**Long-range camera quadcopter for search teams**

**Who and why**
- Regional rescue services buy by open tender. Their teams look over slopes and flood plains before sending people in.
- They need a 7 inch FPV quadcopter: four propellers of 7 inch diameter, flown by live picture.
- We plan 400 a year. Price is in the middle of the market: sound equipment, but a lost craft must be bearable.

**Must work with what the teams own**
- 6S packs (22.2 V), up to 5,000 mAh and 0.75 kg, with XT60 plugs, held by two 20 mm straps
- Analogue 5.8 GHz ground receivers with left-hand circular antennas of 8 dBi; they need -85 dBm. The service is licensed for transmitters of up to 3 W.
- 2.4 GHz hand controllers
- Spare analogue cameras, 19 mm wide, with two M2 holes in each side, 4.5 mm apart

**Targets**
- Goes into a case of 450 x 420 x 140 mm inside, with propellers and antenna fitted and the pack off
- At most 700 g without the pack
- Full thrust at least six times the flying weight with the heaviest pack
- 15 minutes of hover on a 5,000 mAh pack
- Usable picture at 5 km, line of sight
- Camera can be set from level to at least 35 degrees up, without removing it
- Knows its position and flies home if the link drops
- Can be found by light and sound after landing out of view

**Upkeep**
- A broken arm or propeller is changed in the field within 20 minutes, with hand tools and no soldering.
- Spares are available for eight years and not tied to one seller.

**Environment**
- Dry weather, -10 to 40 °C, dust and grass

**Design reasoning**

**What six times the weight asks of each rotor**

At the brief's limits the craft weighs 0.70 + 0.75 = 1.45 kg, or 14.2 N. Six times that is 85 N, so each rotor must give 21 N. I size the structure for 27 N a rotor. With my own estimate of 600 g empty, four rotors at 27 N accelerate 1.35 kg at 108 / 1.35 = 80 m/s². The pack then presses on its plate with 0.75 x 80 = 60 N.

**Why the X is wider than it is long**

Fixed arms fit the case, so I leave out folding hinges and their play. The motors stand 222 mm apart across and 194 mm along, on a 295 mm diagonal. With 178 mm propellers that sweeps 400 x 372 mm, and front and rear tips pass 16 mm apart.

A square X on the same diagonal looks tidier, but its motors would sit 104 mm out each way. The nose posts pass through the blade plane at (±16, -88), and their near faces would be 87 mm from the motor axis, inside the 89 mm blade radius. In the wide X the blades clear these posts by 4 mm at rest.

**A frame that comes apart at the arm**

A one-piece bottom plate has fewer parts, but one broken arm would scrap it and the electronics would have to come off. I use four separate arms. Their wedge-shaped roots butt into a centre key between a 3 mm main plate and a 3 mm clamp plate. Two M3 bolts hold each arm and run into nuts pressed into the main plate, so nothing above has to be reached. The arm and key are both 6 mm thick. The board-stack screws therefore grip the key, and an arm slides out once its own two bolts are gone.

The plates and key are phenolic laminate and the arms carbon laminate, all routed from sheet. At 1,600 arms a year this needs no tooling, and changes are free. Phenolic also insulates under bare solder joints and lets the radio through. Its price is strength and stiffness, which the arms cannot spare:

- Stress at the plate edge, 106 mm from the motor: 27 x 106 / (12 x 6² / 6) = 40 MPa. Across the outer bolt's hole it is at most 27 x 111 / (8.8 x 6² / 6) = 57 MPa, and up to three times that at the hole's edge: 171 MPa, against some 500 for woven carbon but 100 for phenolic.
- Deflection at the motor in phenolic, with 7 GPa: 27 x 106³ / (3 x 7,000 x 216) = 7 mm.
- The same in carbon, with about 50 GPa: 27 x 106³ / (3 x 50,000 x 216) = 1 mm.

At full thrust a phenolic arm's end would also tilt by 3 x 7 / (2 x 106) = 0.1 rad. The blades, 28 mm above the arm's middle, would then lean inward by nearly 3 mm, which uses up most of their 4 mm at the nose posts. Carbon cuts the lean to about 3 / 7 = 0.4 mm, at a higher price. A 4 mm carbon arm would see 89 MPa, bend over 3 mm and swing little more than half as fast, so it is out.

**Room between the decks**

Eight turned aluminium standoffs, 35 mm long, hold a 2 mm top plate. Between the decks stand the camera, two boards 9 mm apart on soft grommets, and the video transmitter. The pack lies on a rubber pad on top, more than 12 mm above the blades. The top plate's waist, 25.4 mm wide and 50 mm long, takes both straps. Between posts 70 mm apart, the pack's load on its 62 mm pad gives 60 x (70 / 4 - 62 / 8) = 585 N mm, or 35 MPa in that waist; phenolic bears about 100.

**Driving a 7 inch propeller directly**

For 21 N through a disc of 0.0248 m², momentum theory gives 19 m/s of induced flow and 400 W. At 60% rotor efficiency the shaft needs about 670 W. At some 20,700 rpm that is 0.31 N m.

The motor is a 28 x 6.5 mm stator wound for 1,300 rpm/V. It gives 0.15 N m rated and 0.38 N m at its peak. At 60 / (2π x 1,300) = 0.0073 N m/A, that is 20 A and 52 A. Unloaded it reaches 1,300 x 22.2 = 28,900 rpm. A 1,000 rpm/V winding would stop at 22,200 rpm unloaded, which leaves too little voltage to drive the current. Hover takes about 0.05 N m.

Thrust pulls the shaft up. A screw, washer and O-ring below pass it to the lower of two 5 x 11 x 5 bearings, whose outer ring sits against a step in the base. The load of 27 N is a tenth of such a bearing's static rating, about 280 N.

I buy the wound stators, magnets and bearings, and turn the base, bell cap, flux ring and shaft. That keeps spares in our hands. The propellers are moulded in PA6-GF30, because thin twisted blades need the fibre and a smooth skin. At 800 of each hand a year the two moulds pay back slowly. The 5 mm bore and M5 thread also accept common bought propellers.

**Power, and what the plug allows**

The speed controller has four channels for the 20 A rated and 52 A peak phase currents. Two 12 AWG leads run to the XT60 plug. Each is tied to a rear standoff, so that a pull on the plug does not reach the solder pads. A 470 µF capacitor lies on foam beside the board. Three 18 AWG wires run in a sleeve along the top of each arm, which keeps them off the conducting carbon.

There is no fuse. The gate drivers trip on a short, a radio switch disarms, and pulling the plug isolates.

**Picture, control and position**

Path loss over 5 km at 5.8 GHz is 122 dB. A 0.4 W transmitter with 1 dBi on board and 8 dBi on the ground arrives at -87 dBm, which is too weak. The 2.5 W unit, within the licensed 3 W, arrives at -79 dBm. It sits in the rear bay with its own heat sink.

The tail carries everything that needs a free path for radio: the satellite module facing up, the left-hand circular video antenna and the crosswise control antenna. All are on one printed PA12 mount, with a light and buzzer board below. The video antenna leans back 13 degrees, so it stands upright when the craft flies 13 degrees nose down.

The camera hangs between two upright plates on M2 screws, which are both pivot and clamp. A guide screw in a curved slot ends the tilt at level and at 40 degrees.

**Order of assembly and field repair**

1. Press the nuts into the main plate; fit standoffs and nose bumper, then key, arms and clamp plate.
2. Fit the stack screws and the finished motors, and dress the leads along the arms.
3. Fit transmitter, receiver and the loaded tail mount.
4. Fit the speed controller with its leads already soldered, solder the motor wires, then add the flight controller.
5. Stand the camera in its slots, close the top plate, and add pads, antenna and propellers.

To change an arm, cut its tie and tape, remove four motor screws and two arm bolts, and slide it out. The motor stays on its wires.

**Check against the brief**

- Case: met; 400 x 372 x 121 mm over propellers and antenna, in 450 x 420 x 140 mm.
- Mass: not shown; I estimate about 600 g against 700 g; to be summed part by part and weighed.
- Pack, plug and straps: met for fit; the plug's current is a weak spot, below.
- Thrust: to be tested. The torque needed is 0.31 N m against a 0.38 N m peak. Six times the weight draws at least 4 x 670 / 22.2 = 121 A, twice the plug's rating, so for a second or two at most.
- Hover: to be tested. At 1.45 kg I estimate 280 W, which gives 19 minutes on 80% of 111 Wh.
- Picture at 5 km: to be tested; 6 dB in hand on paper.
- Hand controllers: a 2.4 GHz receiver is fitted; its protocol must be matched to the teams' controllers.
- Camera: met; 19 mm bay, level to 40 degrees.
- Flying home, and finding by light and sound: to be tested.
- Field repair: no soldering, met; 20 minutes to be tested.
- Spares: missed. Stators and transmitters still need a second seller, whose parts fit the same base and screw holes and stay on sale for eight years. The model's parts list has none yet. Our own boards, arms and turned parts need a second maker too.
- Temperature, dust and grass: to be tested.
- Price: not costed.

Weak spots I must close:

- **Arm stiffness.** With about 75 g at its end, a phenolic arm would swing at roughly 35 Hz, which can upset the flight control. The carbon arm swings at roughly 35 x √(50 / 7) = 94 Hz, less with the give of its phenolic joint, which I have yet to work out; flight proof is still needed.
- **Heat.** The speed controller has no heat sink and needs moving air. Long runs at rated load on a bench would overheat it, and the 52 A peak is for a few seconds. Its heat in hover at 40 °C has to be worked out, and a heat sink added if needed.
- **Plug.** Full throttle can draw up to 180 A through a 60 A plug, so it is for a second or two only. The flight controller is set to cut the throttle back to 60 A by itself within two seconds, which shortens full-thrust climbs; how long the plug bears 180 A has to be tested. I must also ask the buyer whether a burst of six times the weight will do, or packs may take a larger plug.
- **Rain and dirt.** Boards and motors are open. Dust and grass get in too; the boards need a coating, which isn't in the model yet.
- **Lens.** Its rim is almost level with the plates' front edges, so a head-on hit reaches it. The plates must reach further forward.

design.py (build123d, millimetres) builds the pieces and their assembly, and ends with product, the parts list, where each made piece names the folder of its shop programs. Its other words: bodies: what moves as one, the first standing still; joins: how the copies of a body hold; joints: a tree, each at 0 in the pose drawn; holds_by: the pair that keeps a setting, or hand, or load; stops: copies that meet at the end of a range; cables: drawn only; order: each copy with the way it comes from, and how far; show: about six seconds of the product at work; carries: the load of its use; yearly: how many are made in a year; spec: the ratings, loads, sizes and flows of such a product; drives: what moves each axis; tools: tool points with their payload; balances: it walks, flies, swims or balances. Part 1 of 2:

FILE: design.py
"""7 inch long-range FPV quadcopter: a 295 mm wide-X plate frame, four 2806.5 outrunners, analogue video. The nose points to -y."""
import math

from build123d import *


# ---- Layout
MOTOR_X, MOTOR_Y = 111, 97  # 295 diagonal
ARM_SWEEP = 34.5
CORNERS = [(-1, -1), (1, -1), (1, 1), (-1, 1)]
ROTORS = ["front right rotor", "front left rotor", "rear left rotor", "rear right rotor"]
SPINS = [1, -1, 1, -1]  # anticlockwise from above is 1
BLADE_ANGLES = [79.5, 101, 7.5, 56]
PAD_L, PAD_W, PAD_R, PAD_H, PAD_FROM_MOTOR = 25, 11, 5, 10, 41
ARM_T, ARM_W, MAIN_T, TOP_T, SIDE_T = 6, 12, 3, 2, 2.5
CLAMP_T = 3
STANDOFF_D, STANDOFF_L, STANDOFF_EDGE = 5, 35, 0.2
STANDOFF_THREAD, STANDOFF_DRILLED = 8, 10.5
NOSE_POST, FRONT_POST, REAR_POST, TAIL_POST = (16, -88), (9.5, -35), (9.5, 35), (10, 96)
M3_CLEAR, M3_CORE, M2_CLEAR, PRESS_NUT_HOLE = 3.2, 2.5, 2.2, 4.2
Z_ARM = PAD_H
Z_CLAMP = Z_ARM - CLAMP_T
Z_MAIN = Z_ARM + ARM_T
Z_DECK = Z_MAIN + MAIN_T
Z_ROOF = Z_DECK + STANDOFF_L
Z_TOP = Z_ROOF + TOP_T

# ---- Arm joint, measured along the root from its outer bolt
ARM_L, ROOT_ANGLE, BOLT_PITCH = 111, 53, 13
ROOT_HALF, ROOT_APEX, ROOT_TIP_R = 4.5, 26, 2.5
KEY_HALF, KEY_MOUTH, KEY_PLAY, CENTRE_HOLE = 19, 14, 0.1, 8
LOBE_R, DECK_HALF = 5, 18.5
ARM_TIP, SHAFT_CLEAR = 28, 8

# ---- Camera bay
CAMERA_Y, CAMERA_Z, CAMERA_TILT, CAMERA_TILT_MAX = -93, 33, 15, 40
CAMERA_W = 19  # micro camera standard: 19 wide, an M2 hole in each side
CAMERA_FRONT, CAMERA_BACK, LENS_D, LENS_REACH, CAMERA_WASHER_T = 2.5, 6.5, 14, 12.5, 0.3
HOLDER_D, HOLDER_REACH, LOCK_RING_D, LOCK_RING_REACH = 16, 4.3, 14.8, 6
SIDE_X = CAMERA_W / 2 + CAMERA_WASHER_T
TAB_L, TAB_RELIEF, TOP_TAB_Y = 7, 1.2, -86
FOOT_TAB_Y, TAB_PLAY, SLOT_RELIEF, GUIDE_R = -91, 0.05, 0.8, 4.5
NIP = 0.04  # camera plates and tail mount stand this much above the standoffs, and the top plate clamps them
BUMPER_T = 1.6
BATTERY_PAD_W, BATTERY_PAD_L, BATTERY_PAD_T, BATTERY_PAD_R, BATTERY_PAD_Y = 25.5, 62, 2, 1, -0.5

# ---- Motor, heights from its foot
MOTOR_PCD = 19  # four M3 on a 19 circle
FOOT_T, FOOT_BOSS_R, FOOT_WAIST = 4, 3.2, 8.2
NECK_D, TUBE_D, TUBE_TOP, STEP_D = 15, 12.96, 16.5, 9.6
BEARING_D, BEARING_W, BEARING_RING_D, LOWER_BEARING_Z = 11, 5, 6.9, 3  # 685 bearings
BEARING_SEAT_D = BEARING_D - 0.01  # N7
UPPER_BEARING_Z = TUBE_TOP - BEARING_W
STATOR_D, STATOR_H, STATOR_BORE, STATOR_Z, TEETH = 28, 6.5, 13, 7.5, 12
YOKE_R, SHOE_R, TOOTH_W, END_TURN, LEAD_OUT = 8, 12.9, 2.8, 2.3, 13
MAGNETS, MAGNET_H, MAGNET_W, MAGNET_Z, AIR_GAP, GLUE_GAP = 14, 7, 5.5, 7.2, 0.2, 0.03
BELL_D, RING_Z, SEAM_Z = 34, 5, 16.6
RING_BORE = 31.1  # the wall carries the magnets' flux below the steel's knee
SPIGOT_D, CAP_RECESS_D, CAP_UNDER = RING_BORE + 0.05, 29.5, 17.2  # pressed into the ring
POCKET_W, POCKET_DEPTH = MAGNET_W + 0.1, 2.5  # the teeth between these pockets space the magnets
POCKET_Z = MAGNET_Z + MAGNET_H
SPIGOT_Z = POCKET_Z - POCKET_DEPTH
CAP_RIM, CAP_CROWN, SEAT_D, SEAT_Z, CAP_CHAMFER, SPOKES = 18.6, 20.2, 12, 21, 0.5, 6
SPOKE_W, WINDOW_IN, WINDOW_OUT, WINDOW_R = 2.2, 7.2, 14.6, 1.6
GRIP_GROOVES, GRIP_DEPTH = 12, 0.35  # the hub beds into them
SHAFT_D, SHAFT_PROUD, SHAFT_THREAD = 5, 14.5, 8  # M5 propeller shaft
JOURNAL_D, CAP_FIT_D, HUB_FIT_D, COLLAR_D, SHAFT_Z = 5, 5.04, 4.99, 6.8, 2.2
SHAFT_TAPPED, SHAFT_DRILLED, SHAFT_HOLLOW, RELIEF_D, RELIEF_W = 6, 8, 4, 3.9, 1.5
END_WASHER_D, END_WASHER_T = 7, 0.5
CHAMFER = 0.3

# ---- Propeller, 7 x 4 x 3
BLADES, HUB_D, HUB_H, HUB_DRAFT = 3, 13.5, 7, 1
HUB_BORE = 5  # standard bore of propellers for M5 shafts, reamed
BLADE_EDGE = 0.75  # thick enough to fill
BLADE_ROWS = [  # radius, leading edge, trailing edge, height of the chord's middle, rise, thickness
    (3.5, 5.3, -5.3, 3.3, 1.6, 6), (6, 5.1, -5.1, 3.3, 2.4, 5.2), (7.5, 5.1, -5.2, 3.4, 3.4, 4), (9, 5.4, -5.6, 3.4, 4.1, 3.4),  # the root blends into the hub
    (12, 6.4, -6.7, 3.4, 5, 2.9), (16, 7.8, -8.4, 3.3, 5.6, 2.4), (24, 8.8, -9.2, 3.3, 5.8, 2.1),
    (34, 9, -9, 3.4, 5.8, 1.9), (45, 8.6, -8.4, 3.6, 5.3, 1.75), (56, 7.9, -7.4, 3.7, 4.3, 1.6), (68, 6.6, -5.9, 3.8, 3.1, 1.5),
    (78, 5, -4.4, 3.9, 2.1, 1.4), (85, 3.4, -3.4, 3.9, 1.3, 1.3), (88.8, 1.4, -3, 3.9, 0.7, 1.2)]
CAMBER, BLADE_NOSE = 0.035, 0.25

# ---- Board stack
STACK = 30.5  # standard square of flight stacks and video transmitters
BOARD_T, BOARD_HOLE, GROMMET_D, GROMMET_FLANGE, NUT_H, SPACER_H = 1.6, 4, 6, 2, 2.4, 5
GROMMET_H = 2 * GROMMET_FLANGE + BOARD_T
Z_ESC = Z_DECK + NUT_H + GROMMET_FLANGE
Z_FC = Z_ESC + GROMMET_H + SPACER_H
ESC_W, ESC_BODY_W, ESC_WING = 44, 39, 26
ESC_L, ESC_TAB_W, ESC_TAB_END = 45, 24, 28.5
PHASE_X, PHASE_PITCH, PHASE_PAD = 19.9, 4.1, (3.2, 3.3)
PHASE_HOLE, BATTERY_HOLE, CAPACITOR_HOLE = 2.4, 3.4, 1  # plated
BATTERY_X, BATTERY_Y, BATTERY_PAD, CAPACITOR_PITCH, CAPACITOR_HOLE_Y = 3.4, 22.6, (5, 5), 5, 26.8
FC_W, BOARD_R = 38, 3
ESC_SOCKET = (8, 0, -19.4, 0, True)  # JST SH: ways, x, y, turn, on top
FC_SOCKETS = {"esc": (8, -3.4, -15.9, 0, True), "camera": (3, 6.2, -15.9, 0, True), "video": (4, -5, 15.9, 180, True),
              "tail": (6, 4, 15.9, 180, True), "receiver": (4, 0, 15.9, 180, False)}
SOCKET_H, SOCKET_BACK, SOCKET_MOUTH, PLUG_END = 2.9, 1.7, 2.6, 4.2
CAPACITOR_D, CAPACITOR_L, CAPACITOR_Y, CAPACITOR_LEG, CAPACITOR_TIE_Y = 10, 16, 30, 0.8, 41
CUSHION_W, CUSHION_L, CUSHION_T = 8, 14, 2
CAPACITOR_Z = Z_DECK + CUSHION_T + CAPACITOR_D / 2
VTX_Y, VTX_W, VTX_SINK_H, VTX_SPACER_H = 66, 36, 5.4, 3
Z_VTX = Z_DECK + VTX_SPACER_H
RECEIVER_Y, RECEIVER_W, RECEIVER_L, RECEIVER_H = 94.5, 10.5, 18, 4

# ---- Wiring
PHASE_WIRE_D, PHASE_WIRE_PITCH, LEAD_D = 2.3, 2.35, 4.5  # 18 AWG and 12 AWG silicone wire
PHASE_LANE_X, PHASE_BEND, PHASE_LIFT = 9.2, 7.2, 2.8
LEAD_CORE, LEAD_KNEE, LEAD_RISE, LEAD_STRIPPED, LEAD_BEND = 2.6, 1.4, 45, 3, 20
SLEEVE_W, SLEEVE_H, SLEEVE_WALL, SLEEVE_FROM, SLEEVE_TO = 8, 3, 0.3, 19, 95
TAPE_W, TAPE_T = 8, 0.2
TIE_W, TIE_T, TIE_HEAD, TIE_SLOT = 2.5, 0.9, 4, (2, 4)
PLUG_Y, PLUG_Z = 95, 84
PLUG_W, PLUG_T, PLUG_H, PLUG_PITCH, PLUG_FLOOR, PIN_D, COVER_H = 15.8, 8.2, 15.5, 7.2, 7.5, 3.5, 9  # XT60H
CUP_L, CUP_DEPTH, SPIGOT_L, BARB = 7, 3.5, 3, 0.35

# ---- Tail mount, from the middle between the tail standoffs on the deck
SLEEVE_OD, MOUNT_WALL, MOUNT_H = 8.6, 1.6, 34.7
SLEEVE_ID, GRIP_ID, GRIP_L, SLEEVE_SLIT, WEB_Z = 5.3, 4.9, 5, 0.8, 17.5
GPS_W, GPS_Y, GPS_BOARD_H, GPS_PATCH_H, GPS_PLAY = 25, 33, 4, 4, 0.2
SMA_Y, SMA_Z, SMA_WALL, ANTENNA_LEAN = 12, 33, 2.5, 13
SMA_BOSS_D, SMA_WELL_D, SMA_PLAY = 18, 13, 0.2  # the well takes an 8 mm socket wrench
SMA_D, SMA_PITCH, SMA_AF, SMA_NUT_H, SMA_THREAD = 6.35, 0.706, 8, 1.8, 6.5  # SMA, 1/4-36
ANTENNA_L, ANTENNA_STEM_D, HEAD_H, HEAD_SPAN, HEAD_R, TONGUE_W, TONGUE_L = 69.5, 4, 14.5, 6, 5, 9, 10
DIPOLE_L, DIPOLE_D, DIPOLE_Y, DIPOLE_Z, DIPOLE_BOSS_D, DIPOLE_BOSS_L = 54, 3.2, -6.5, 10.5, 4.6, 11.4
SADDLE_L, BAR_T, BAR_H, DIPOLE_TIE_X = 6, 2.4, 3, 3.8
LIGHT_Y, LIGHT_W, LIGHT_L = 39.5, 23, 11
GPS_Z = MOUNT_H - GPS_BOARD_H - GPS_PATCH_H
TRAY_Z = GPS_Z - MOUNT_WALL

UP = (Align.CENTER, Align.CENTER, Align.MIN)
DOWN = (Align.CENTER, Align.CENTER, Align.MAX)


def polar(radius, angle):
    return radius * math.cos(math.radians(angle)), radius * math.sin(math.radians(angle))


def both_sides(*points):
    return [(side * x, y) for x, y in points for side in (-1, 1)]


def square(pitch, y=0):
    return [(sx * pitch / 2, y + sy * pitch / 2) for sx, sy in CORNERS]


def across_y(half):
    """The corners (x, y, radius) of a right half, followed by their mirror images."""
    return half + [(-x, y, r) for x, y, r in reversed(half) if x]


def across_x(half):
    return half + [(x, -y, r) for x, y, r in reversed(half) if y]


def outline(corners):
    """A face from corners (x, y, radius): straight sides joined by tangent arcs."""
    ends = []
    for before, (x, y, r), after in zip(corners[-1:] + corners, corners, corners[1:] + corners):
        at = Vector(x, y)
        a, b = (Vector(*before[:2]) - at).normalized(), (Vector(*after[:2]) - at).normalized()
        half = math.radians(a.get_angle(b)) / 2
        ends.append((at + a * (r / math.tan(half)), at + (a + b).normalized() * (r / math.sin(half) - r), at + b * (r / math.tan(half)), r))
    edges = []
    for (start, middle, end, r), following in zip(ends, ends[1:] + ends):
        if r:
            edges.append(Edge.make_three_point_arc(start, middle, end))
        edges.append(Edge.make_line(end, following[0]))
    face = Face(Wire(edges))
    return face if face.normal_at().Z > 0 else -face


def root_point(along, across):
    """A point by the root of the rear left arm: along it from the outer bolt, and across it toward the tail."""
    bolt = Vector(MOTOR_X, MOTOR_Y) - Vector(*polar(ARM_L, ARM_SWEEP))
    at = bolt - Vector(*polar(along, ROOT_ANGLE)) + Vector(*polar(across, ROOT_ANGLE + 90))
    return at.X, at.Y


def on_arm(along, across):
    """The same point in the arm's own frame: the motor at the origin, x outward."""
    at = (Vector(*root_point(along, across)) - Vector(MOTOR_X, MOTOR_Y)).rotate(Axis.Z, -ARM_SWEEP)
    return at.X, at.Y


ARM_BOLTS = [(sx * x, sy * y) for sx, sy in CORNERS for x, y in (root_point(0, 0), root_point(BOLT_PITCH, 0))]
POSTS = both_sides(NOSE_POST, FRONT_POST, REAR_POST, TAIL_POST)
MOTOR_HOLES = [polar(MOTOR_PCD / 2, 45 + 90 * k) for k in range(4)]
NOSE = [(7, -100, 2), (9.5, -104.3, 2.5), (16.5, -101, 8), (20.7, -91, 8), (18.5, -84.5, 4)]
LOBE = [(*root_point(11.5, -LOBE_R), 4), (*root_point(-LOBE_R, -LOBE_R), 4.8), (*root_point(-LOBE_R, LOBE_R), 4.8)]


def tab_slots(y):
    """Slots that fit the camera plates' tabs on all four sides, with a relief at each corner."""
    with BuildSketch(mode=Mode.PRIVATE) as slots:
        with Locations(both_sides((SIDE_X + SIDE_T / 2, y))):
            Rectangle(SIDE_T + TAB_PLAY, TAB_L + TAB_PLAY)
            with GridLocations(SIDE_T + TAB_PLAY, TAB_L + TAB_PLAY - 2 * SLOT_RELIEF, 2, 2):
                Circle(SLOT_RELIEF)
    return slots.sketch


# ---- Frame

def make_arm():
    half = ARM_W / 2
    bend = half * math.tan(math.radians(ROOT_ANGLE - ARM_SWEEP) / 2)
    pad = [(-17, half, 14), (-7.5, 11.6, 4.5), (0, 7.6, 6), (6.5, 11.2, 5), (20, 5.8, 20)]
    with BuildPart() as arm:
        with BuildSketch():
            add(outline([(-ARM_L - bend, half, 10), *pad, (ARM_TIP, 0, 2.5), *[(x, -y, r) for x, y, r in reversed(pad)], (-ARM_L + bend, -half, 10),
                         (*on_arm(BOLT_PITCH, -ROOT_HALF), 8), (*on_arm(ROOT_APEX, 0), ROOT_TIP_R), (*on_arm(BOLT_PITCH, ROOT_HALF), 8)]))
            with Locations(*MOTOR_HOLES, on_arm(0, 0), on_arm(BOLT_PITCH, 0)):
                Circle(M3_CLEAR / 2, mode=Mode.SUBTRACT)
            Circle(SHAFT_CLEAR / 2, mode=Mode.SUBTRACT)  # room for the shaft screw
        extrude(amount=ARM_T)
    return arm.part


def make_centre_key():  # the four roots butt into its notches
    slope = ROOT_HALF / (ROOT_APEX - BOLT_PITCH)
    apex = ROOT_APEX + KEY_PLAY / math.sin(math.atan(slope))
    mouth = (apex - KEY_MOUTH) * slope
    quarter = [(KEY_HALF, KEY_HALF, 3), (*root_point(KEY_MOUTH, -mouth), 0.8), (*root_point(apex, 0), ROOT_TIP_R + KEY_PLAY), (*root_point(KEY_MOUTH, mouth), 1)]
    with BuildPart() as key:
        with BuildSketch():
            add(outline(across_x(across_y(quarter))))
            with Locations(square(STACK)):
                Circle(M3_CLEAR / 2, mode=Mode.SUBTRACT)
            Circle(CENTRE_HOLE / 2, mode=Mode.SUBTRACT)
        extrude(amount=ARM_T)
    return key.part


def make_clamp_plate():
    with BuildPart() as plate:
        with BuildSketch():
            add(outline(across_x(across_y([(KEY_HALF, 8, 10), (KEY_HALF + 1, 15, 10), (*root_point(9, -LOBE_R), 4), *LOBE[1:], (*root_point(10, LOBE_R), 4)]))))
            with Locations(*ARM_BOLTS, *square(STACK)):
                Circle(M3_CLEAR / 2, mode=Mode.SUBTRACT)
            Circle(CENTRE_HOLE / 2, mode=Mode.SUBTRACT)
        extrude(amount=CLAMP_T)
    return plate.part


def make_main_plate():
    lobe = [(DECK_HALF, 24, 5), (LOBE[1][0], LOBE[1][1] - 1, 4.5), (21.5, 41.5, 4.5)]
    side = [*NOSE, (16, -80, 6), (16, -45, 6), *[(x, -y, r) for x, y, r in reversed(lobe)], *lobe, (DECK_HALF, 43, 3),
            (DECK_HALF, 85, 4), (14.5, 89, 3), (14.5, 104, 6)]
    with BuildPart() as plate:
        with BuildSketch():
            add(outline(across_y(side)))
            with Locations(*POSTS, *square(STACK), *square(STACK, VTX_Y)):
                Circle(M3_CLEAR / 2, mode=Mode.SUBTRACT)
            with Locations(ARM_BOLTS):
                Circle(PRESS_NUT_HOLE / 2, mode=Mode.SUBTRACT)
            with Locations(square(20, VTX_Y)):  # standard square of small transmitters
                Circle(M2_CLEAR / 2, mode=Mode.SUBTRACT)
            Circle(CENTRE_HOLE / 2, mode=Mode.SUBTRACT)
            with Locations((0, -50.5)):
                Circle(4.8, mode=Mode.SUBTRACT)
            with Locations((0, VTX_Y)):  # vents under the transmitter
                with PolarLocations(0, 2, start_angle=90):
                    add(outline(across_x([(0.5, 0, 1.5), (15, 8.5, 1.5)])), mode=Mode.SUBTRACT)
                with PolarLocations(0, 2):
                    add(outline(across_x([(3.5, 0, 1.5), (13, 8.5, 1.5)])), mode=Mode.SUBTRACT)
            with Locations(both_sides((CAPACITOR_D / 2 + TIE_SLOT[0] / 2, CAPACITOR_TIE_Y))):  # for the capacitor's tie
                RectangleRounded(*TIE_SLOT, SLOT_RELIEF, mode=Mode.SUBTRACT)
            add(tab_slots(FOOT_TAB_Y), mode=Mode.SUBTRACT)
        extrude(amount=MAIN_T)
    return plate.part


def make_top_plate():
    side = [(6, -88.2, 7), (8.8, -95.6, 1.5), (16.3, -95.6, 7), (20.6, -88, 2), (15.3, -79.5, 6), (15.3, -48, 10), (16.4, -41, 8), (15.8, -33, 4),
            (12.7, -29, 3), (12.7, 21, 5), (16.6, 28, 3), (16.6, 37.5, 10), (15.2, 46, 20), (11.5, 78, 1.5), (15.6, 85.5, 2), (13.4, 99, 4),
            (7.4, 104.4, 1.2), (5.8, 86, 8), (0, 78.8, 4)]
    with BuildPart() as plate:
        with BuildSketch():
            add(outline(across_y(side)))
            add(outline(across_y([(0, -81, 2.5), (4.1, -76.5, 3), (4.1, -51.5, 3), (0, -46.3, 2.5)])), mode=Mode.SUBTRACT)
            add(outline(across_y([(0, 40.5, 6), (9, 45, 2), (4.4, 71.7, 3.6)])), mode=Mode.SUBTRACT)
            with Locations(POSTS):
                Circle(M3_CLEAR / 2, mode=Mode.SUBTRACT)
            add(tab_slots(TOP_TAB_Y), mode=Mode.SUBTRACT)
        extrude(amount=TOP_T)
    return plate.part


def make_camera_plate():
    """The pivot is at the origin; x points to the tail and y up."""
    foot, roof = Z_DECK - CAMERA_Z, Z_ROOF + NIP - CAMERA_Z
    tabs = [(FOOT_TAB_Y - CAMERA_Y, foot, -(MAIN_T - 0.2)), (TOP_TAB_Y - CAMERA_Y, roof, TOP_T - NIP)]
    with BuildPart() as plate:
        with BuildSketch():
            add(outline([(-10, foot, 1), (22, foot, 1), (16, 3, 20), (16, roof, 1), (-2, roof, 2), (-15, 2, 9)]))
            for x, y, length in tabs:
                with Locations((x, y + length / 2)):
                    Rectangle(TAB_L, abs(length))
                with Locations((x - TAB_L / 2 - TAB_RELIEF, y), (x + TAB_L / 2 + TAB_RELIEF, y)):  # lets the shoulders seat
                    Circle(TAB_RELIEF, mode=Mode.SUBTRACT)
            add(outline([(-5, 6, 1.5), (12, 6, 1.5), (12, 16, 1.5), (1, 16, 1.5)]), mode=Mode.SUBTRACT)
            add(outline([(6.5, -9.5, 1.5), (16.5, -9.5, 1.5), (13, 2.5, 1.5), (9, 2.5, 1.5)]), mode=Mode.SUBTRACT)
            SlotArc(Edge.make_three_point_arc(*[polar(GUIDE_R, -CAMERA_TILT_MAX * k / 2) for k in range(3)]), M2_CLEAR, mode=Mode.SUBTRACT)  # ends the tilt
            Circle(M2_CLEAR / 2, mode=Mode.SUBTRACT)
        extrude(amount=SIDE_T)
    return plate.part


def drilled_end(radius, depth, z=0, way=1):
    """The section of a drill's end, from the wall to the point."""
    return [(radius, z + way * depth), (0, z + way * (depth + radius / math.tan(math.radians(59))))]


def turned(profile):
    """A piece revolved about z from its half section (radius, height)."""
    with BuildPart() as piece:
        with BuildSketch(Plane.XZ):
            Polygon(*profile, align=None)
        revolve(axis=Axis.Z)
    return piece.part


def tapped_m3(tapped, drilled, z=0, way=1):
    """The section of a blind M3 hole, from its mouth to its point."""
    return [(1.5, z), (1.5, z + way * tapped), (M3_CORE / 2, z + way * tapped), *drilled_end(M3_CORE / 2, drilled, z, way)]


def make_standoff():
    r, edge = STANDOFF_D / 2, STANDOFF_EDGE
    return turned([*reversed(tapped_m3(STANDOFF_THREAD, STANDOFF_DRILLED)), (r - edge, 0), (r, edge), (r, STANDOFF_L - edge), (r - edge, STANDOFF_L),
                   *tapped_m3(STANDOFF_THREAD, STANDOFF_DRILLED, STANDOFF_L, -1)])


def make_nose_bumper():
    """A skid under the nose, with a hole for each screw; its top face is at z = 0."""
    with BuildPart() as bumper:
        with BuildSketch():
            add(outline(across_y([*NOSE, (13, -82.5, 3), (7, -92, 4)])))
        extrude(amount=-BUMPER_T)
        with BuildSketch(Plane.XY.offset(-BUMPER_T)):
            with Locations((0, -96.5)):
                SlotOverall(26, 3)
        extrude(amount=-1.8, taper=20)
        with Locations(both_sides(NOSE_POST)):
            Hole(3.4 / 2)
    return bumper.part


def make_landing_pad():
    with BuildPart() as pad:
        with BuildSketch():
            RectangleRounded(PAD_L, PAD_W, PAD_R)
        extrude(amount=PAD_H)
    return pad.part


def make_battery_pad():
    with BuildPart() as pad:
        with BuildSketch():
            RectangleRounded(BATTERY_PAD_W, BATTERY_PAD_L, BATTERY_PAD_R)
        extrude(amount=BATTERY_PAD_T)
    return pad.part


SMA_SEAT = Location((0, SMA_Y, SMA_Z), (-ANTENNA_LEAN, 0, 0))


def make_tail_mount():
    half, pocket = TAIL_POST[0] + SLEEVE_OD / 2, GPS_W + 2 * GPS_PLAY
    tray_front, tray_end = GPS_Y - pocket / 2 - MOUNT_WALL, GPS_Y + pocket / 2 + MOUNT_WALL
    sleeves = both_sides((TAIL_POST[0], 0))
    with BuildPart() as mount:
        with BuildSketch():
            with Locations(sleeves):
                Circle(SLEEVE_OD / 2)
        extrude(amount=STANDOFF_L + NIP)
        with BuildSketch(Plane.XY.offset(TRAY_Z)):  # deck and tray
            add(outline(across_y([(half, 0, 0), (half, tray_end, 2)])))
        extrude(amount=MOUNT_H - TRAY_Z)
        with Locations((0, (SLEEVE_OD / 2 + tray_front) / 2, TRAY_Z)):  # behind the sleeves, the deck is hollow round the antenna's boss
            Box(2 * (half - MOUNT_WALL), tray_front - SLEEVE_OD / 2, MOUNT_H - TRAY_Z - SMA_WALL, align=UP, mode=Mode.SUBTRACT)
        for x in (-half, half - MOUNT_WALL):  # cheeks
            with BuildSketch(Plane.YZ.offset(x)):
                Polygon((0, 6), (4, 6), (GPS_Y, TRAY_Z), (0, TRAY_Z), align=None)
            extrude(amount=MOUNT_WALL)
        with Locations((0, 1.5, WEB_Z)):  # web between the sleeves
            Box(2 * TAIL_POST[0], MOUNT_WALL, TRAY_Z - WEB_Z, align=UP)
        with Locations((0, SMA_Y - 1, TRAY_Z)):
            Cylinder(SMA_BOSS_D / 2, MOUNT_H - TRAY_Z, align=UP)
        with Locations((0, GPS_Y, GPS_Z)):
            Box(pocket, pocket, MOUNT_H, align=UP, mode=Mode.SUBTRACT)
        with Locations((0, GPS_Y - 8, TRAY_Z)):  # way for the module's plug
            Box(9, 6, MOUNT_WALL, align=UP, mode=Mode.SUBTRACT)
        with Locations(SMA_SEAT):  # leaning seat of the SMA socket: a well for the wrench above, a pocket that keys its hexagon below
            Cylinder(SMA_WELL_D / 2, 5, align=UP, mode=Mode.SUBTRACT)
            Cylinder(SMA_D / 2 + 0.15, 12, mode=Mode.SUBTRACT)
        with BuildSketch(Plane(SMA_SEAT).offset(-SMA_WALL)):
            RegularPolygon((SMA_AF + SMA_PLAY) / 2, 6, major_radius=False)
        extrude(amount=-8, mode=Mode.SUBTRACT)
        for x in (-DIPOLE_BOSS_L / 2 - 0.3 - SADDLE_L, DIPOLE_BOSS_L / 2 + 0.3):  # the receiver antenna lies in two saddles
            with BuildSketch(Plane.YZ.offset(x)):
                with Locations((DIPOLE_Y, DIPOLE_Z)):
                    Rectangle(-DIPOLE_Y - 1, DIPOLE_D + 2 * MOUNT_WALL, align=(Align.MIN, Align.CENTER))
                    Circle(DIPOLE_D / 2, mode=Mode.SUBTRACT)
            extrude(amount=SADDLE_L)
        with Locations((0, DIPOLE_Y + DIPOLE_BOSS_D / 2 + BAR_T / 2, DIPOLE_Z)):  # and is tied to the bar between them
            Box(DIPOLE_BOSS_L + 2, BAR_T, BAR_H)
        with Locations(sleeves):  # each sleeve is slit, and grips its standoff at both ends
            Hole(GRIP_ID / 2)
            with Locations((0, 0, GRIP_L)):
                Cylinder(SLEEVE_ID / 2, STANDOFF_L - 2 * GRIP_L, align=UP, mode=Mode.SUBTRACT)
        with Locations(both_sides((TAIL_POST[0] - SLEEVE_OD / 2 + 1, -SLEEVE_SLIT / 2))):
            Box(SLEEVE_OD / 2, SLEEVE_SLIT, STANDOFF_L + NIP, align=UP, mode=Mode.SUBTRACT)
    return mount.part


# ---- Motor and propeller

def make_motor_base():
    seat, step = BEARING_SEAT_D / 2, STEP_D / 2
    with BuildPart() as base:
        with BuildSketch():
            with PolarLocations(MOTOR_PCD / 2, 4, start_angle=45):
                Circle(FOOT_BOSS_R)
            with PolarLocations(MOTOR_PCD / 4, 4, start_angle=45):
                Rectangle(MOTOR_PCD / 2, 2 * FOOT_BOSS_R)
            Circle(FOOT_WAIST)
        extrude(amount=FOOT_T)
        fillet([e for e in base.edges().filter_by(Axis.Z) if abs(math.hypot(e.center().X, e.center().Y) - FOOT_WAIST) < 0.01 and min(abs(e.center().X), abs(e.center().Y)) > 1], 2.2)
        with BuildSketch(Plane.XZ):
            Polygon((0, FOOT_T), (NECK_D / 2, FOOT_T), (NECK_D / 2, STATOR_Z), (TUBE_D / 2, STATOR_Z), (TUBE_D / 2, TUBE_TOP - CHAMFER),
                    (TUBE_D / 2 - CHAMFER, TUBE_TOP), (0, TUBE_TOP), align=None)
        revolve(axis=Axis.Z)
        with BuildSketch(Plane.XZ):  # two bearing seats with a step between them
            Polygon((0, 0), (seat + CHAMFER, 0), (seat, CHAMFER), (seat, LOWER_BEARING_Z + BEARING_W), (step, LOWER_BEARING_Z + BEARING_W), (step, UPPER_BEARING_Z),
                    (seat, UPPER_BEARING_Z), (seat, TUBE_TOP - CHAMFER), (seat + CHAMFER, TUBE_TOP), (0, TUBE_TOP), align=None)
        revolve(axis=Axis.Z, mode=Mode.SUBTRACT)
        with Locations(MOTOR_HOLES):
            Cylinder(1.5, FOOT_T, align=UP, mode=Mode.SUBTRACT)
    return base.part


def cap_window():
    """One of the windows between the spokes, about the x axis."""
    half = 180 / SPOKES
    edge = lambda r: polar(r, half - math.degrees(math.asin(SPOKE_W / 2 / r)))
    return outline(across_x([(*edge(WINDOW_IN), WINDOW_R), (*edge(WINDOW_OUT), WINDOW_R), (WINDOW_OUT + 0.6, 0, 12)]))


def make_bell_cap():
    r, bore = BELL_D / 2, SHAFT_D / 2
    with BuildPart() as cap:
        with BuildSketch(Plane.XZ):
            Polygon((bore, SEAT_Z), (bore, CAP_UNDER + CHAMFER), (bore + CHAMFER, CAP_UNDER), (CAP_RECESS_D / 2, CAP_UNDER), (CAP_RECESS_D / 2, SPIGOT_Z),
                    (SPIGOT_D / 2 - CHAMFER, SPIGOT_Z), (SPIGOT_D / 2, SPIGOT_Z + CHAMFER), (SPIGOT_D / 2, SEAM_Z), (r - CHAMFER, SEAM_Z), (r, SEAM_Z + CHAMFER),
                    (r, CAP_RIM - CAP_CHAMFER), (r - CAP_CHAMFER, CAP_RIM), (SEAT_D / 2 + SEAT_Z - CAP_CROWN, CAP_CROWN), (SEAT_D / 2, SEAT_Z), align=None)
        revolve(axis=Axis.Z)
        with BuildSketch(Plane.XY.offset(CAP_UNDER)):
            with PolarLocations(0, SPOKES):
                add(cap_window())
        extrude(amount=SEAT_Z - CAP_UNDER, mode=Mode.SUBTRACT)
        with Locations((0, 0, POCKET_Z)), PolarLocations(RING_BORE / 2, MAGNETS):
            Box(4, POCKET_W, POCKET_DEPTH, align=DOWN, mode=Mode.SUBTRACT)
        with Locations((0, 0, SEAT_Z)), PolarLocations(0, GRIP_GROOVES // 2, angular_range=180):
            Box(SEAT_D + 2, *[GRIP_DEPTH * math.sqrt(2)] * 2, rotation=(45, 0, 0), mode=Mode.SUBTRACT)
    return cap.part


def make_flux_ring():
    r, bore = BELL_D / 2, RING_BORE / 2
    return turned([(bore, RING_Z), (r - CHAMFER, RING_Z), (r, RING_Z + CHAMFER), (r, SEAM_Z - CHAMFER), (r - CHAMFER, SEAM_Z), (bore + CHAMFER, SEAM_Z), (bore, SEAM_Z - CHAMFER)])


SHAFT_TOP = SEAT_Z + SHAFT_PROUD
RELIEF_Z = SHAFT_TOP - SHAFT_THREAD


def make_motor_shaft():
    """A collar lies between bearing and cap; the cap is pressed on above it."""
    r, journal, fit, hub = SHAFT_D / 2, JOURNAL_D / 2, CAP_FIT_D / 2, HUB_FIT_D / 2
    return turned([*reversed(tapped_m3(SHAFT_TAPPED, SHAFT_DRILLED, SHAFT_Z)), (journal - CHAMFER, SHAFT_Z), (journal, SHAFT_Z + CHAMFER), (journal, TUBE_TOP),
                   (COLLAR_D / 2, TUBE_TOP), (COLLAR_D / 2, CAP_UNDER), (fit, CAP_UNDER), (fit, SEAT_Z), (hub, SEAT_Z), (hub, RELIEF_Z - RELIEF_W),
                   (RELIEF_D / 2, RELIEF_Z - RELIEF_W), (RELIEF_D / 2, RELIEF_Z), (r, RELIEF_Z), (r, SHAFT_TOP - 0.5), (r - 0.5, SHAFT_TOP),
                   (1, SHAFT_TOP), *drilled_end(1, SHAFT_HOLLOW, SHAFT_TOP, -1)])


def make_stator():
    with BuildPart() as stator:
        with BuildSketch(Plane.XY.offset(STATOR_Z)):
            Circle(STATOR_D / 2)
            Circle(SHOE_R, mode=Mode.SUBTRACT)
            with PolarLocations(SHOE_R, TEETH, start_angle=180 / TEETH):
                Rectangle(4, 1.5, mode=Mode.SUBTRACT)
            with PolarLocations((YOKE_R + SHOE_R) / 2, TEETH):
                Rectangle(SHOE_R - YOKE_R + 1, TOOTH_W)
            Circle(YOKE_R)
            Circle(STATOR_BORE / 2, mode=Mode.SUBTRACT)
        extrude(amount=STATOR_H)
    return stator.part


def make_winding():
    """Twelve coils, the ring of their links, and the sleeved lead-out."""
    with BuildPart(mode=Mode.PRIVATE) as coil:
        for r, width in ((YOKE_R + 0.2, 4), (SHOE_R - 0.5, 5.8)):
            with BuildSketch(Plane.YZ.offset(r)):
                with Locations((0, STATOR_Z + STATOR_H / 2)):
                    RectangleRounded(width, STATOR_H + 2 * END_TURN, 1.8)
        loft()
        with Locations((SHOE_R / 2, 0, STATOR_Z)):
            Box(SHOE_R, TOOTH_W, STATOR_H, align=UP, mode=Mode.SUBTRACT)
    with BuildPart() as winding:
        with PolarLocations(0, TEETH):
            add(coil.part)
        with BuildSketch(Plane.XY.offset(STATOR_Z - END_TURN - 0.4)):
            Circle(YOKE_R + 1.8)
            Circle(YOKE_R + 0.6, mode=Mode.SUBTRACT)
        extrude(amount=1.1)
        with Locations((-LEAD_OUT, 0, 0.3)):
            Box(LEAD_OUT - YOKE_R - 1, 3 * PHASE_WIRE_PITCH, 4.7, align=(Align.MIN, Align.CENTER, Align.MIN))
    return winding.part


def make_magnet():
    with BuildPart() as magnet:
        with BuildSketch(Plane.XY.offset(MAGNET_Z)):
            Circle(RING_BORE / 2 - GLUE_GAP)
            Circle(STATOR_D / 2 + AIR_GAP, mode=Mode.SUBTRACT)
            Rectangle(RING_BORE, MAGNET_W, align=(Align.MIN, Align.CENTER), mode=Mode.INTERSECT)
        extrude(amount=MAGNET_H)
    return magnet.part


def blade_lines(row, hand):
    """Points on the upper and the lower side of one section, from the trailing to the leading edge."""
    r, lead, trail, height, rise, thickness = row
    upper, lower = [], []
    for s in (0, 0.15, 0.35, 0.55, 0.72, 0.86, 0.95, 1):
        y = hand * (trail + (lead - trail) * s)
        z = height + rise * (s - 0.5) + 4 * CAMBER * (lead - trail) * s * (1 - s)
        half = BLADE_EDGE / 2 + (thickness - BLADE_EDGE) / 2 * math.sin(math.pi * s ** 1.3) ** 0.55 * (0 < s < 1)
        upper.append(Vector(r, y, z + half))
        lower.append(Vector(r, y, z - half))
    return upper, lower


def propeller(hand):
    sections = []
    for row in BLADE_ROWS:
        upper, lower = blade_lines(row, hand)
        steps = list(range(len(upper)))
        nose = Vector(0, hand * BLADE_NOSE, 0)
        sections.append(Wire([Edge.make_spline(upper, parameters=steps), Edge.make_three_point_arc(upper[-1], (upper[-1] + lower[-1]) / 2 + nose, lower[-1]),
                              Edge.make_spline(lower[::-1], parameters=steps), Edge.make_three_point_arc(lower[0], (upper[0] + lower[0]) / 2 - nose, upper[0])]))
    blade = Solid.make_loft(sections)
    r, lean = HUB_D / 2, HUB_H / 2 * math.tan(math.radians(HUB_DRAFT))
    with BuildPart() as prop:
        with BuildSketch(Plane.XZ):
            Polygon((HUB_BORE / 2 + CHAMFER, 0), (r - lean, 0), (r, HUB_H / 2), (r - lean, HUB_H), (HUB_BORE / 2, HUB_H), (HUB_BORE / 2, CHAMFER), align=None)
        revolve(axis=Axis.Z)
        with PolarLocations(0, BLADES):
            add(blade)
    return prop.part


def make_anticlockwise_propeller():
    return propeller(1)


def make_clockwise_propeller():
    return propeller(-1)


# ---- Boards

PHASE_PADS = [(sx * PHASE_X, sy * (2.5 - k) * PHASE_PITCH) for sx, sy in CORNERS for k in range(3)]


def make_speed_controller():
    corner = [(ESC_W / 2, ESC_WING / 2, 1), (ESC_BODY_W / 2, ESC_WING / 2, 1), (ESC_BODY_W / 2, ESC_L / 2, BOARD_R)]
    with BuildPart() as board:
        with BuildSketch():
            add(outline(across_y([*[(x, -y, r) for x, y, r in reversed(corner)], *corner, (ESC_TAB_W / 2, ESC_L / 2, 1), (ESC_TAB_W / 2, ESC_TAB_END, BOARD_R)])))
            with Locations(square(STACK)):
                Circle(BOARD_HOLE / 2, mode=Mode.SUBTRACT)
            with Locations(PHASE_PADS):
                Circle(PHASE_HOLE / 2, mode=Mode.SUBTRACT)
            with Locations(both_sides((BATTERY_X, BATTERY_Y))):
                Circle(BATTERY_HOLE / 2, mode=Mode.SUBTRACT)
            with Locations(both_sides((CAPACITOR_PITCH / 2, CAPACITOR_HOLE_Y))):
                Circle(CAPACITOR_HOLE / 2, mode=Mode.SUBTRACT)
        extrude(amount=BOARD_T)
    return board.part


def make_flight_controller():
    with BuildPart() as board:
        with BuildSketch():
            RectangleRounded(FC_W, FC_W, BOARD_R)
            with Locations(square(STACK)):
                Circle(BOARD_HOLE / 2, mode=Mode.SUBTRACT)
        extrude(amount=BOARD_T)
    return board.part


# ---- Standard parts

def ring(bore, outside, height):
    with BuildPart() as piece:
        Cylinder(outside / 2, height, align=UP)
        Hole(bore / 2)
    return piece.part


def cap_screw(d, length):
    """ISO 4762."""
    head, key = {2: (3.8, 1.5), 3: (5.5, 2.5)}[d]
    with BuildPart() as screw:
        Cylinder(head / 2, d, align=UP)
        Cylinder(d / 2, length, align=DOWN)
        chamfer([screw.edges().sort_by(Axis.Z)[k] for k in (0, -1)], d / 10)
        with BuildSketch(Plane.XY.offset(d)):
            RegularPolygon(key / 2, 6, major_radius=False)
        extrude(amount=-0.55 * d, mode=Mode.SUBTRACT)
    return screw.part


def button_screw(length):
    """ISO 7380, M3."""
    with BuildPart() as screw:
        with BuildSketch(Plane.XZ):
            with BuildLine():
                Polyline((1.3, 1.65), (0, 1.65), (0, -length), (1.15, -length), (1.5, 0.35 - length), (1.5, 0), (2.85, 0), (2.85, 0.25))
                RadiusArc((2.85, 0.25), (1.3, 1.65), -3.3)
            make_face()
        revolve(axis=Axis.Z)
        with BuildSketch(Plane.XY.offset(1.65)):
            RegularPolygon(1, 6, major_radius=False)
        extrude(amount=-1.1, mode=Mode.SUBTRACT)
    return screw.part


def set_screw(d, length):
    """ISO 4026."""
    with BuildPart() as screw:
        Cylinder(d / 2, length, align=DOWN)
        with BuildSketch():
            RegularPolygon(0.225 * d, 6, major_radius=False)
        extrude(amount=-0.75 * d, mode=Mode.SUBTRACT)
    return screw.part


def hex_nut(d, flats, height, collar=0, flange=0):
    with BuildPart() as nut:
        with BuildSketch():
            RegularPolygon(flats / 2, 6, major_radius=False)
        extrude(amount=height)
        if collar:
            Cylinder(flats * 0.475, height + collar, align=UP)
            fillet(nut.edges().sort_by(Axis.Z)[-1], flats / 12)
        if flange:
            Cylinder(flange / 2, 0.7, align=UP)
            with Locations((0, 0, 0.7)):
                Cone(flange / 2, flats / 2 - 0.2, 0.8, align=UP)
        Hole(d / 2)
    return nut.part


def make_press_nut():
    return turned([(1.5, -0.9), (PRESS_NUT_HOLE / 2, -0.9), (PRESS_NUT_HOLE / 2, 0), (3.15, 0), (3.15, 1.5), (1.5, 1.5)])


def make_o_ring():
    with BuildPart() as o_ring:
        Torus(3, 0.5)
    return o_ring.part


def make_grommet():
    r, neck = GROMMET_D / 2, BOARD_HOLE / 2
    return turned([(1.5, -GROMMET_FLANGE), (r, -GROMMET_FLANGE), (r, 0), (neck, 0), (neck, BOARD_T), (r, BOARD_T), (r, BOARD_T + GROMMET_FLANGE), (1.5, BOARD_T + GROMMET_FLANGE)])


def socket(ways):
    """A JST SH side-entry socket with its keyed plug in it; the wires leave toward -y."""
    with BuildPart() as body:
        with Locations((0, (SOCKET_BACK - SOCKET_MOUTH) / 2, 0)):
            Box(ways + 2, SOCKET_BACK + SOCKET_MOUTH, SOCKET_H, align=UP)
        with Locations((0, -(SOCKET_MOUTH + PLUG_END) / 2, SOCKET_H / 2)):
            Box(ways + 1, PLUG_END - SOCKET_MOUTH, 2)
    return body.part


def make_solder_joint():
    with BuildPart() as joint:
        Box(*PHASE_PAD, 2.6, align=UP)
        fillet(joint.edges().group_by(Axis.Z)[1] + joint.edges().group_by(Axis.Z)[2], 1.1)
    return joint.part


def make_capacitor():
    """It lies along y; its legs are bent down through the speed controller."""
    reach, drop = CAPACITOR_Y - CAPACITOR_HOLE_Y, CAPACITOR_Z - Z_ESC + 0.5
    with BuildPart() as capacitor:
        with BuildSketch(Plane.XZ):
            Circle(CAPACITOR_D / 2)
        extrude(amount=-CAPACITOR_L)
        fillet(capacitor.edges().filter_by(GeomType.CIRCLE), 0.7)
        for x in (-CAPACITOR_PITCH / 2, CAPACITOR_PITCH / 2):
            with BuildLine() as way:
                FilletPolyline((x, 0, 0), (x, -reach, 0), (x, -reach, -drop), radius=CAPACITOR_LEG)
            with BuildSketch(Plane((x, 0, 0), z_dir=(0, -1, 0))):
                Circle(CAPACITOR_LEG / 2)
            sweep(path=way.line)
            with Locations((x, -reach, Z_ESC - CAPACITOR_Z)):  # solder fills the hole
                Cylinder(CAPACITOR_HOLE / 2 - 0.02, BOARD_T, align=UP)
    return capacitor.part


def make_capacitor_cushion():
    with BuildPart() as cushion:
        Box(CUSHION_W, CUSHION_L, CUSHION_T, align=UP)
    return cushion.part


def on_lead(y):
    """The height of a battery lead where it rises from its pad."""
    return Z_ESC + BOARD_T + LEAD_KNEE + (y - BATTERY_Y) * math.tan(math.radians(LEAD_RISE))


def battery_lead(side):
    """12 AWG silicone wire from its plated hole, over the capacitor and the transmitter, and up through the fork into the plug's solder cup."""
    close, bare = LEAD_D / 2 + 0.1, BATTERY_Y + LEAD_STRIPPED * math.cos(math.radians(LEAD_RISE))
    rows = [(BATTERY_X, BATTERY_Y, on_lead(BATTERY_Y)), (BATTERY_X, bare, on_lead(bare)), (BATTERY_X, 43, on_lead(43)), (close, 74.5, 41), (close, 91.5, 60.5),
            (PLUG_PITCH / 2, PLUG_Y, 70), (PLUG_PITCH / 2, PLUG_Y, PLUG_Z - CUP_L)]
    knee, *points = [Vector(side * x, y, z) for x, y, z in rows]
    with BuildPart() as lead:
        with BuildLine() as way:
            FilletPolyline(*points, radius=LEAD_BEND)
        with BuildSketch(Plane(points[0], z_dir=points[0] - knee)):
            Circle(LEAD_D / 2)
        sweep(path=way.line)
        with Locations(Plane(knee, z_dir=points[0] - knee), Plane(points[-1])):  # tinned ends
            Cylinder(LEAD_CORE / 2, CUP_DEPTH, align=UP)
        with Locations((knee.X, knee.Y, Z_ESC)):  # solder fills the hole and stands round the wire
            Cylinder(BATTERY_HOLE / 2 - 0.02, BOARD_T, align=UP)
            with Locations((0, 0, BOARD_T)):
                Cone(BATTERY_PAD[0] / 2 - 0.2, LEAD_CORE / 2 + 0.1, LEAD_KNEE + 1, align=UP)
    return lead.part


def cable_tie(corners, head):
    """A tie drawn tight round an outline, and trimmed at its head."""
    with BuildPart() as tie:
        with BuildSketch():
            add(outline(corners))
            offset(amount=TIE_T)
            with Locations(head):
                RectangleRounded(TIE_HEAD, TIE_HEAD, 0.5)
            add(outline(corners), mode=Mode.SUBTRACT)
        extrude(amount=TIE_W / 2, both=True)
    return tie.part


TIE_LEAN = (90 - LEAD_RISE) / 2


def make_lead_tie():
    """Drawn slantwise round a battery lead and a rear standoff, it takes the plug's pull off the pads."""
    lean, post, lead = math.radians(TIE_LEAN), STANDOFF_D / 2, LEAD_D / 2
    half = post / math.cos(lean) + TIE_W / 2 * math.tan(lean)
    return cable_tie(across_x([(REAR_POST[0] + post, half, post), (BATTERY_X - lead, half, lead)]), (REAR_POST[0] - TIE_HEAD / 2, half + TIE_HEAD / 2))


def make_capacitor_tie():  # round the can and through the main plate
    r = CAPACITOR_D / 2
    return cable_tie(across_y([(r + 0.1, Z_MAIN - CAPACITOR_Z, 0.1), (r + 0.1, r, r)]), (r + TIE_HEAD / 2, -1))


def make_antenna_tie():  # round the receiver antenna's boss and the tail mount's bar
    r = DIPOLE_BOSS_D / 2
    return cable_tie(across_x([(-r, r, r - 0.1), (r / 2, r, r), (r + BAR_T, BAR_H / 2, 0.1)]), (-r - TIE_HEAD / 2, 0))


def plug_section(grow=0):
    """XT60: the square side is plus, the bevelled side minus."""
    x, y = PLUG_W / 2 + grow, PLUG_T / 2 + grow
    return outline(across_x([(-x, y, 0.5), (x - 2.6, y, 0.5), (x, y - 2.6, 0.5)]))


def plug_spigot():
    """The plug's rear spigot, with the bead that the cover snaps over, and a pointed tab on each broad face."""
    with BuildPart(mode=Mode.PRIVATE) as spigot:
        with BuildSketch():
            SlotOverall(PLUG_PITCH + LEAD_D + 0.7, LEAD_D + 0.7)
        extrude(amount=-SPIGOT_L)
        with Locations((0, 0, -SPIGOT_L)):
            Box(PLUG_PITCH - 1, LEAD_D + 0.7 + 2 * BARB, 1.2, align=UP)
        chamfer(spigot.edges().filter_by(Axis.X).group_by(Axis.Z)[0].filter_by(lambda e: abs(e.center().Y) > LEAD_D / 2 + 0.5), BARB - 0.05)
        with BuildSketch(Plane.XZ):
            Polygon((-3, 0), (0, -1.1), (3, 0), align=None)
        extrude(amount=PLUG_T / 2, both=True)
    return spigot.part


def make_plug():
    with BuildPart() as plug:
        extrude(plug_section(), amount=PLUG_H)
        extrude(plug_section(0.15), amount=1)  # rim against the cover
        add(plug_spigot())
        with BuildSketch(Plane.XY.offset(PLUG_FLOOR)):
            add(plug_section(-0.8))
        extrude(amount=PLUG_H, mode=Mode.SUBTRACT)
        with Locations((-1, -PLUG_T / 2, 3), (-1, PLUG_T / 2, 3)):  # finger grips
            Box(11, 0.8, 3, mode=Mode.SUBTRACT)
        with Locations(both_sides((PLUG_PITCH / 2, 0))):
            Hole(PIN_D / 2)
    return plug.part


def make_plug_pin():
    with BuildPart() as pin:
        with Locations((0, 0, -CUP_L)):
            Cylinder(PIN_D / 2, CUP_L + PLUG_H - 1, align=UP)
        fillet(pin.edges().sort_by(Axis.Z)[-1], 0.8)
        with Locations((0, 0, -CUP_L)):  # solder cup
            Cylinder(LEAD_CORE / 2 + 0.03, CUP_DEPTH, align=UP, mode=Mode.SUBTRACT)
        with Locations((0, 0, PLUG_H - 1)):
            Box(0.4, PIN_D, 5, align=DOWN, mode=Mode.SUBTRACT)
            Box(PIN_D, 0.4, 5, align=DOWN, mode=Mode.SUBTRACT)
    return pin.part

def make_plug_cover():
    with BuildPart() as cover:
        with BuildSketch():
            RectangleRounded(PLUG_W, PLUG_T, 1)
        with BuildSketch(Plane.XY.offset(-COVER_H)):
            RectangleRounded(PLUG_W - 1.8, PLUG_T - 0.8, 2.5)
        loft()
        with Locations(both_sides((PLUG_PITCH / 2, 0))):  # a wall stands between plus and minus
            Hole(LEAD_D / 2 + 0.2)
        add(plug_spigot(), mode=Mode.SUBTRACT)
        with Locations([(0, side * PLUG_T / 2, -z) for side in (-1, 1) for z in (3, 5, 7)]):  # grip grooves
            Box(8, 1.2, 0.7, mode=Mode.SUBTRACT)
    return cover.part


def make_wire_sleeve():
    with BuildPart() as sleeve:
        with BuildSketch(Plane.YZ.offset(-SLEEVE_TO)):
            with Locations((0, SLEEVE_H / 2)):
                SlotOverall(SLEEVE_W, SLEEVE_H)
                SlotOverall(SLEEVE_W - 2 * SLEEVE_WALL, SLEEVE_H - 2 * SLEEVE_WALL, mode=Mode.SUBTRACT)
        extrude(amount=SLEEVE_TO - SLEEVE_FROM)
    return sleeve.part


def arm_band(t):
    """The outline round arm and sleeve, at a distance."""
    return across_y([(ARM_W / 2 + t, -ARM_T - t, t), (ARM_W / 2 + t, t / 3, t), (SLEEVE_W / 2 - 0.5 + t / 2, SLEEVE_H + t, 1 + t)])


def make_arm_tape():
    with BuildPart() as tape:
        with BuildSketch(Plane.YZ.offset(-SLEEVE_TO)):
            add(outline(arm_band(TAPE_T)))
            add(outline(arm_band(0)), mode=Mode.SUBTRACT)
        extrude(amount=TAPE_W)
    return tape.part


def make_arm_tie():
    return cable_tie(arm_band(TAPE_T), (ARM_W / 2 + TAPE_T + TIE_HEAD / 2, -1))


LENS_FRONT = Plane.XZ.offset(LENS_REACH)
CAMERA_THREAD = 4


def make_camera():
    """The pivot is the x axis; it looks toward -y."""
    with BuildPart() as camera:
        with BuildSketch(Plane.XZ.offset(-CAMERA_BACK)):
            RectangleRounded(CAMERA_W, CAMERA_W, 1.5)
        extrude(amount=CAMERA_BACK + CAMERA_FRONT)
        chamfer(camera.faces().sort_by(Axis.Y)[0].edges(), 0.6)
        for d, reach in ((HOLDER_D, HOLDER_REACH), (LOCK_RING_D, LOCK_RING_REACH), (12, 8.5)):  # lens holder, lock ring, barrel
            with BuildSketch(Plane.XZ):
                Circle(d / 2)
            extrude(amount=reach)
        with BuildSketch(Plane.XZ.offset(HOLDER_REACH)):  # knurl of the lock ring
            with PolarLocations(LOCK_RING_D / 2, 24):
                Rectangle(0.6, 0.6, rotation=45)
        extrude(amount=LOCK_RING_REACH - HOLDER_REACH, mode=Mode.SUBTRACT)
        with BuildSketch(LENS_FRONT):
            Circle(LENS_D / 2)
        extrude(amount=-4.5)
        chamfer(camera.faces().sort_by(Axis.Y)[0].edges(), 0.4)
        with Locations(LENS_FRONT):
            Cone(3, 5.8, 0.8, align=DOWN, mode=Mode.SUBTRACT)
        with BuildSketch(LENS_FRONT.offset(-0.8)):  # bezel round the glass
            Circle(2.9)
            Circle(2.45, mode=Mode.SUBTRACT)
        extrude(amount=0.4)
        with BuildSketch(LENS_FRONT.offset(-1.8)):  # seam of the front ring
            Circle(LENS_D / 2 + 1)
            Circle(LENS_D / 2 - 0.3, mode=Mode.SUBTRACT)
        extrude(amount=-0.4, mode=Mode.SUBTRACT)
        for side in (-1, 1):
            with BuildSketch(Plane.YZ.offset(side * CAMERA_W / 2)):
                with Locations((0, 0), (GUIDE_R, 0)):
                    Circle(1)
            extrude(amount=-side * CAMERA_THREAD, mode=Mode.SUBTRACT)
    return camera.part


def make_camera_lens():
    with BuildPart() as lens:
        with BuildSketch(LENS_FRONT.offset(-0.8)):
            Circle(2.4)
        extrude(amount=0.7)
        fillet(lens.faces().sort_by(Axis.Y)[0].edges(), 0.6)
    return lens.part


def make_camera_socket():
    with BuildPart() as body:
        with Locations((0, CAMERA_BACK + 1.8, CAMERA_W / 2 - 2)):
            Box(9.6, 3.6, 3.6)
    return body.part


def make_transmitter():
    with BuildPart() as board:
        with BuildSketch():
            RectangleRounded(VTX_W, VTX_W, 2.5)
            with Locations(square(STACK)):
                Circle(M3_CLEAR / 2, mode=Mode.SUBTRACT)
        extrude(amount=BOARD_T)
        with Locations((-7.5, -VTX_W / 2 + 2, BOARD_T)):  # harness socket
            Box(7, 4, SOCKET_H, align=UP)
        with Locations((0, VTX_W / 2 - 1.5, BOARD_T)):  # MMCX socket and plug
            Box(3.6, 5, 3.4, align=UP)
    return board.part


def make_transmitter_heat_sink():
    with BuildPart() as sink:
        with BuildSketch(Plane.XY.offset(BOARD_T)):
            RectangleRounded(VTX_W - 1, 22, 1)
            RectangleRounded(22, 27, 1)
        extrude(amount=VTX_SINK_H)
        with BuildSketch(Plane.XY.offset(BOARD_T + VTX_SINK_H)):
            with GridLocations(2.8, 1, 8, 1):
                Rectangle(1.4, VTX_W)
        extrude(amount=-3, mode=Mode.SUBTRACT)
    return sink.part


def make_receiver():  # a sleeved board on foam tape
    with BuildPart() as receiver:
        Box(RECEIVER_W, RECEIVER_L, RECEIVER_H, align=UP)
        fillet(receiver.edges().filter_by(Axis.Y).group_by(Axis.Z)[-1], 1.2)
    return receiver.part


def make_receiver_antenna():
    with BuildPart() as dipole:
        Cylinder(DIPOLE_D / 2, DIPOLE_L, rotation=(0, 90, 0))
        fillet(dipole.edges().filter_by(GeomType.CIRCLE), 0.5)
        Cylinder(DIPOLE_BOSS_D / 2, DIPOLE_BOSS_L, rotation=(0, 90, 0))
    return dipole.part


def make_gps_module():
    with BuildPart() as module:
        Box(GPS_W, GPS_W, GPS_BOARD_H, align=UP)
        with Locations((0, -8, 0)):  # socket
            Box(6, 4, SOCKET_H, align=DOWN)
    return module.part


def make_gps_patch():
    with BuildPart() as patch:
        with BuildSketch(Plane.XY.offset(GPS_BOARD_H)):
            RectangleRounded(GPS_W, GPS_W, 2)
        extrude(amount=GPS_PATCH_H)
    return patch.part


def make_gps_electrode():
    with BuildPart() as electrode:
        with BuildSketch(Plane.XY.offset(GPS_BOARD_H + GPS_PATCH_H)):
            Polygon((-10.5, -10.5), (7.5, -10.5), (10.5, -7.5), (10.5, 10.5), (-7.5, 10.5), (-10.5, 7.5), align=None)
        extrude(amount=0.2)
    return electrode.part


def make_tail_light():  # four colour lamps and a buzzer on one board, hanging from z = 0
    with BuildPart() as light:
        Box(LIGHT_W, LIGHT_L, BOARD_T, align=DOWN)
        Cylinder(4.5, 6, align=DOWN)
        with Locations(both_sides((8.2, -2.7), (8.2, 2.7))):
            Box(5, 5, BOARD_T + 1.6, align=DOWN)
    return light.part


def make_antenna_socket():
    """An SMA bulkhead socket on its coaxial tail; z = 0 is the outer face of the wall."""
    with BuildPart() as body:
        with BuildSketch(Plane.XY.offset(-SMA_WALL)):
            RegularPolygon(SMA_AF / 2, 6, major_radius=False)
        extrude(amount=-2)
        with Locations((0, 0, -SMA_WALL)):
            Cylinder(SMA_D / 2, SMA_WALL + SMA_THREAD, align=UP)
            Cylinder(1.6, 7, align=DOWN)
    return body.part


def make_antenna_plug():
    with BuildPart() as plug:
        with BuildSketch(Plane.XY.offset(SMA_NUT_H + 0.7)):
            RegularPolygon(SMA_AF / 2, 6, major_radius=False)
        extrude(amount=7.5 - 0.7)
        Cylinder(SMA_D / 2, SMA_THREAD, align=UP, mode=Mode.SUBTRACT)
    return plug.part


def head_section(grow=0):
    """The antenna's head: a triangle with round corners, one of them toward the tail."""
    r = HEAD_R + grow
    return outline([(*polar(HEAD_SPAN + 2 * r, angle), r) for angle in (90, 210, 330)])


def make_antenna_cap():
    """It closes the head and clips down each of its three sides."""
    with BuildPart() as cap:
        with BuildSketch(Plane.XY.offset(ANTENNA_L - TONGUE_L)):
            add(head_section(0.3))
        extrude(amount=TONGUE_L)
        fillet(cap.edges().group_by(Axis.Z)[-1], 3)
        with BuildSketch(Plane.XY.offset(ANTENNA_L - TONGUE_L)):
            add(head_section(-1))
        extrude(amount=TONGUE_L - 1.5, mode=Mode.SUBTRACT)
        with BuildSketch(Plane.XY.offset(ANTENNA_L - TONGUE_L)):
            with PolarLocations(HEAD_SPAN + HEAD_R + 0.6, 2, start_angle=210, angular_range=240):
                Circle(TONGUE_W / 2 + 1)
        extrude(amount=TONGUE_L, mode=Mode.SUBTRACT)
    return cap.part


def make_antenna():
    cap = make_antenna_cap()
    with BuildPart() as antenna:
        with BuildSketch(Plane.XY.offset(ANTENNA_L - HEAD_H)):
            add(head_section())
        extrude(amount=HEAD_H - 0.3)
        fillet(antenna.edges().group_by(Axis.Z)[0], 3.5)
        fillet(antenna.edges().group_by(Axis.Z)[-1], 3)
        with Locations((0, 0, SMA_NUT_H + 7.5)):
            Cylinder(ANTENNA_STEM_D / 2, ANTENNA_L - HEAD_H - SMA_NUT_H - 7, align=UP)
            Cone(3, ANTENNA_STEM_D / 2 - 0.1, 8, align=UP)
        add(cap, mode=Mode.SUBTRACT)
    return antenna.part


# ---- Places

OVER = Rot(180, 0, 0)
MOTORS = [Location((sx * MOTOR_X, sy * MOTOR_Y, Z_MAIN), (0, 0, math.degrees(math.atan2(sy * math.sin(math.radians(ARM_SWEEP)), sx * math.cos(math.radians(ARM_SWEEP))))))
          for sx, sy in CORNERS]
ARMS = [at * (Pos(0, 0, -ARM_T) if sx == sy else OVER) for at, (sx, sy) in zip(MOTORS, CORNERS)]
PROPELLERS = [Location((sx * MOTOR_X, sy * MOTOR_Y, Z_MAIN + SEAT_Z), (0, 0, angle)) for (sx, sy), angle in zip(CORNERS, BLADE_ANGLES)]
CAMERA = Location((0, CAMERA_Y, CAMERA_Z), (-CAMERA_TILT, 0, 0))
TAIL = Pos(0, TAIL_POST[1], Z_DECK)
ANTENNA = TAIL * SMA_SEAT
GPS = TAIL * Pos(0, GPS_Y, GPS_Z)
VTX = Pos(0, VTX_Y, Z_VTX)
PLUG = Pos(0, PLUG_Y, PLUG_Z)


def socket_place(spec, board_z):
    _, x, y, turn, on_top = spec
    return Location((x, y, board_z + BOARD_T), (0, 0, turn)) if on_top else Location((x, y, board_z), (0, 180, turn))


if __name__ == "__main__":
    arm, landing_pad, standoff, camera_plate = make_arm(), make_landing_pad(), make_standoff(), make_camera_plate()
    base, cap, flux_ring, shaft = make_motor_base(), make_bell_cap(), make_flux_ring(), make_motor_shaft()
    stator, winding, magnet, o_ring = make_stator(), make_winding(), make_magnet(), make_o_ring()
    anticlockwise, clockwise = make_anticlockwise_propeller(), make_clockwise_propeller()
    inner_ring, outer_ring = ring(SHAFT_D, BEARING_RING_D, BEARING_W), ring(BEARING_RING_D + 0.4, BEARING_D, BEARING_W)
    end_washer, camera_washer = ring(M3_CLEAR, END_WASHER_D, END_WASHER_T), ring(M2_CLEAR, 5, CAMERA_WASHER_T)
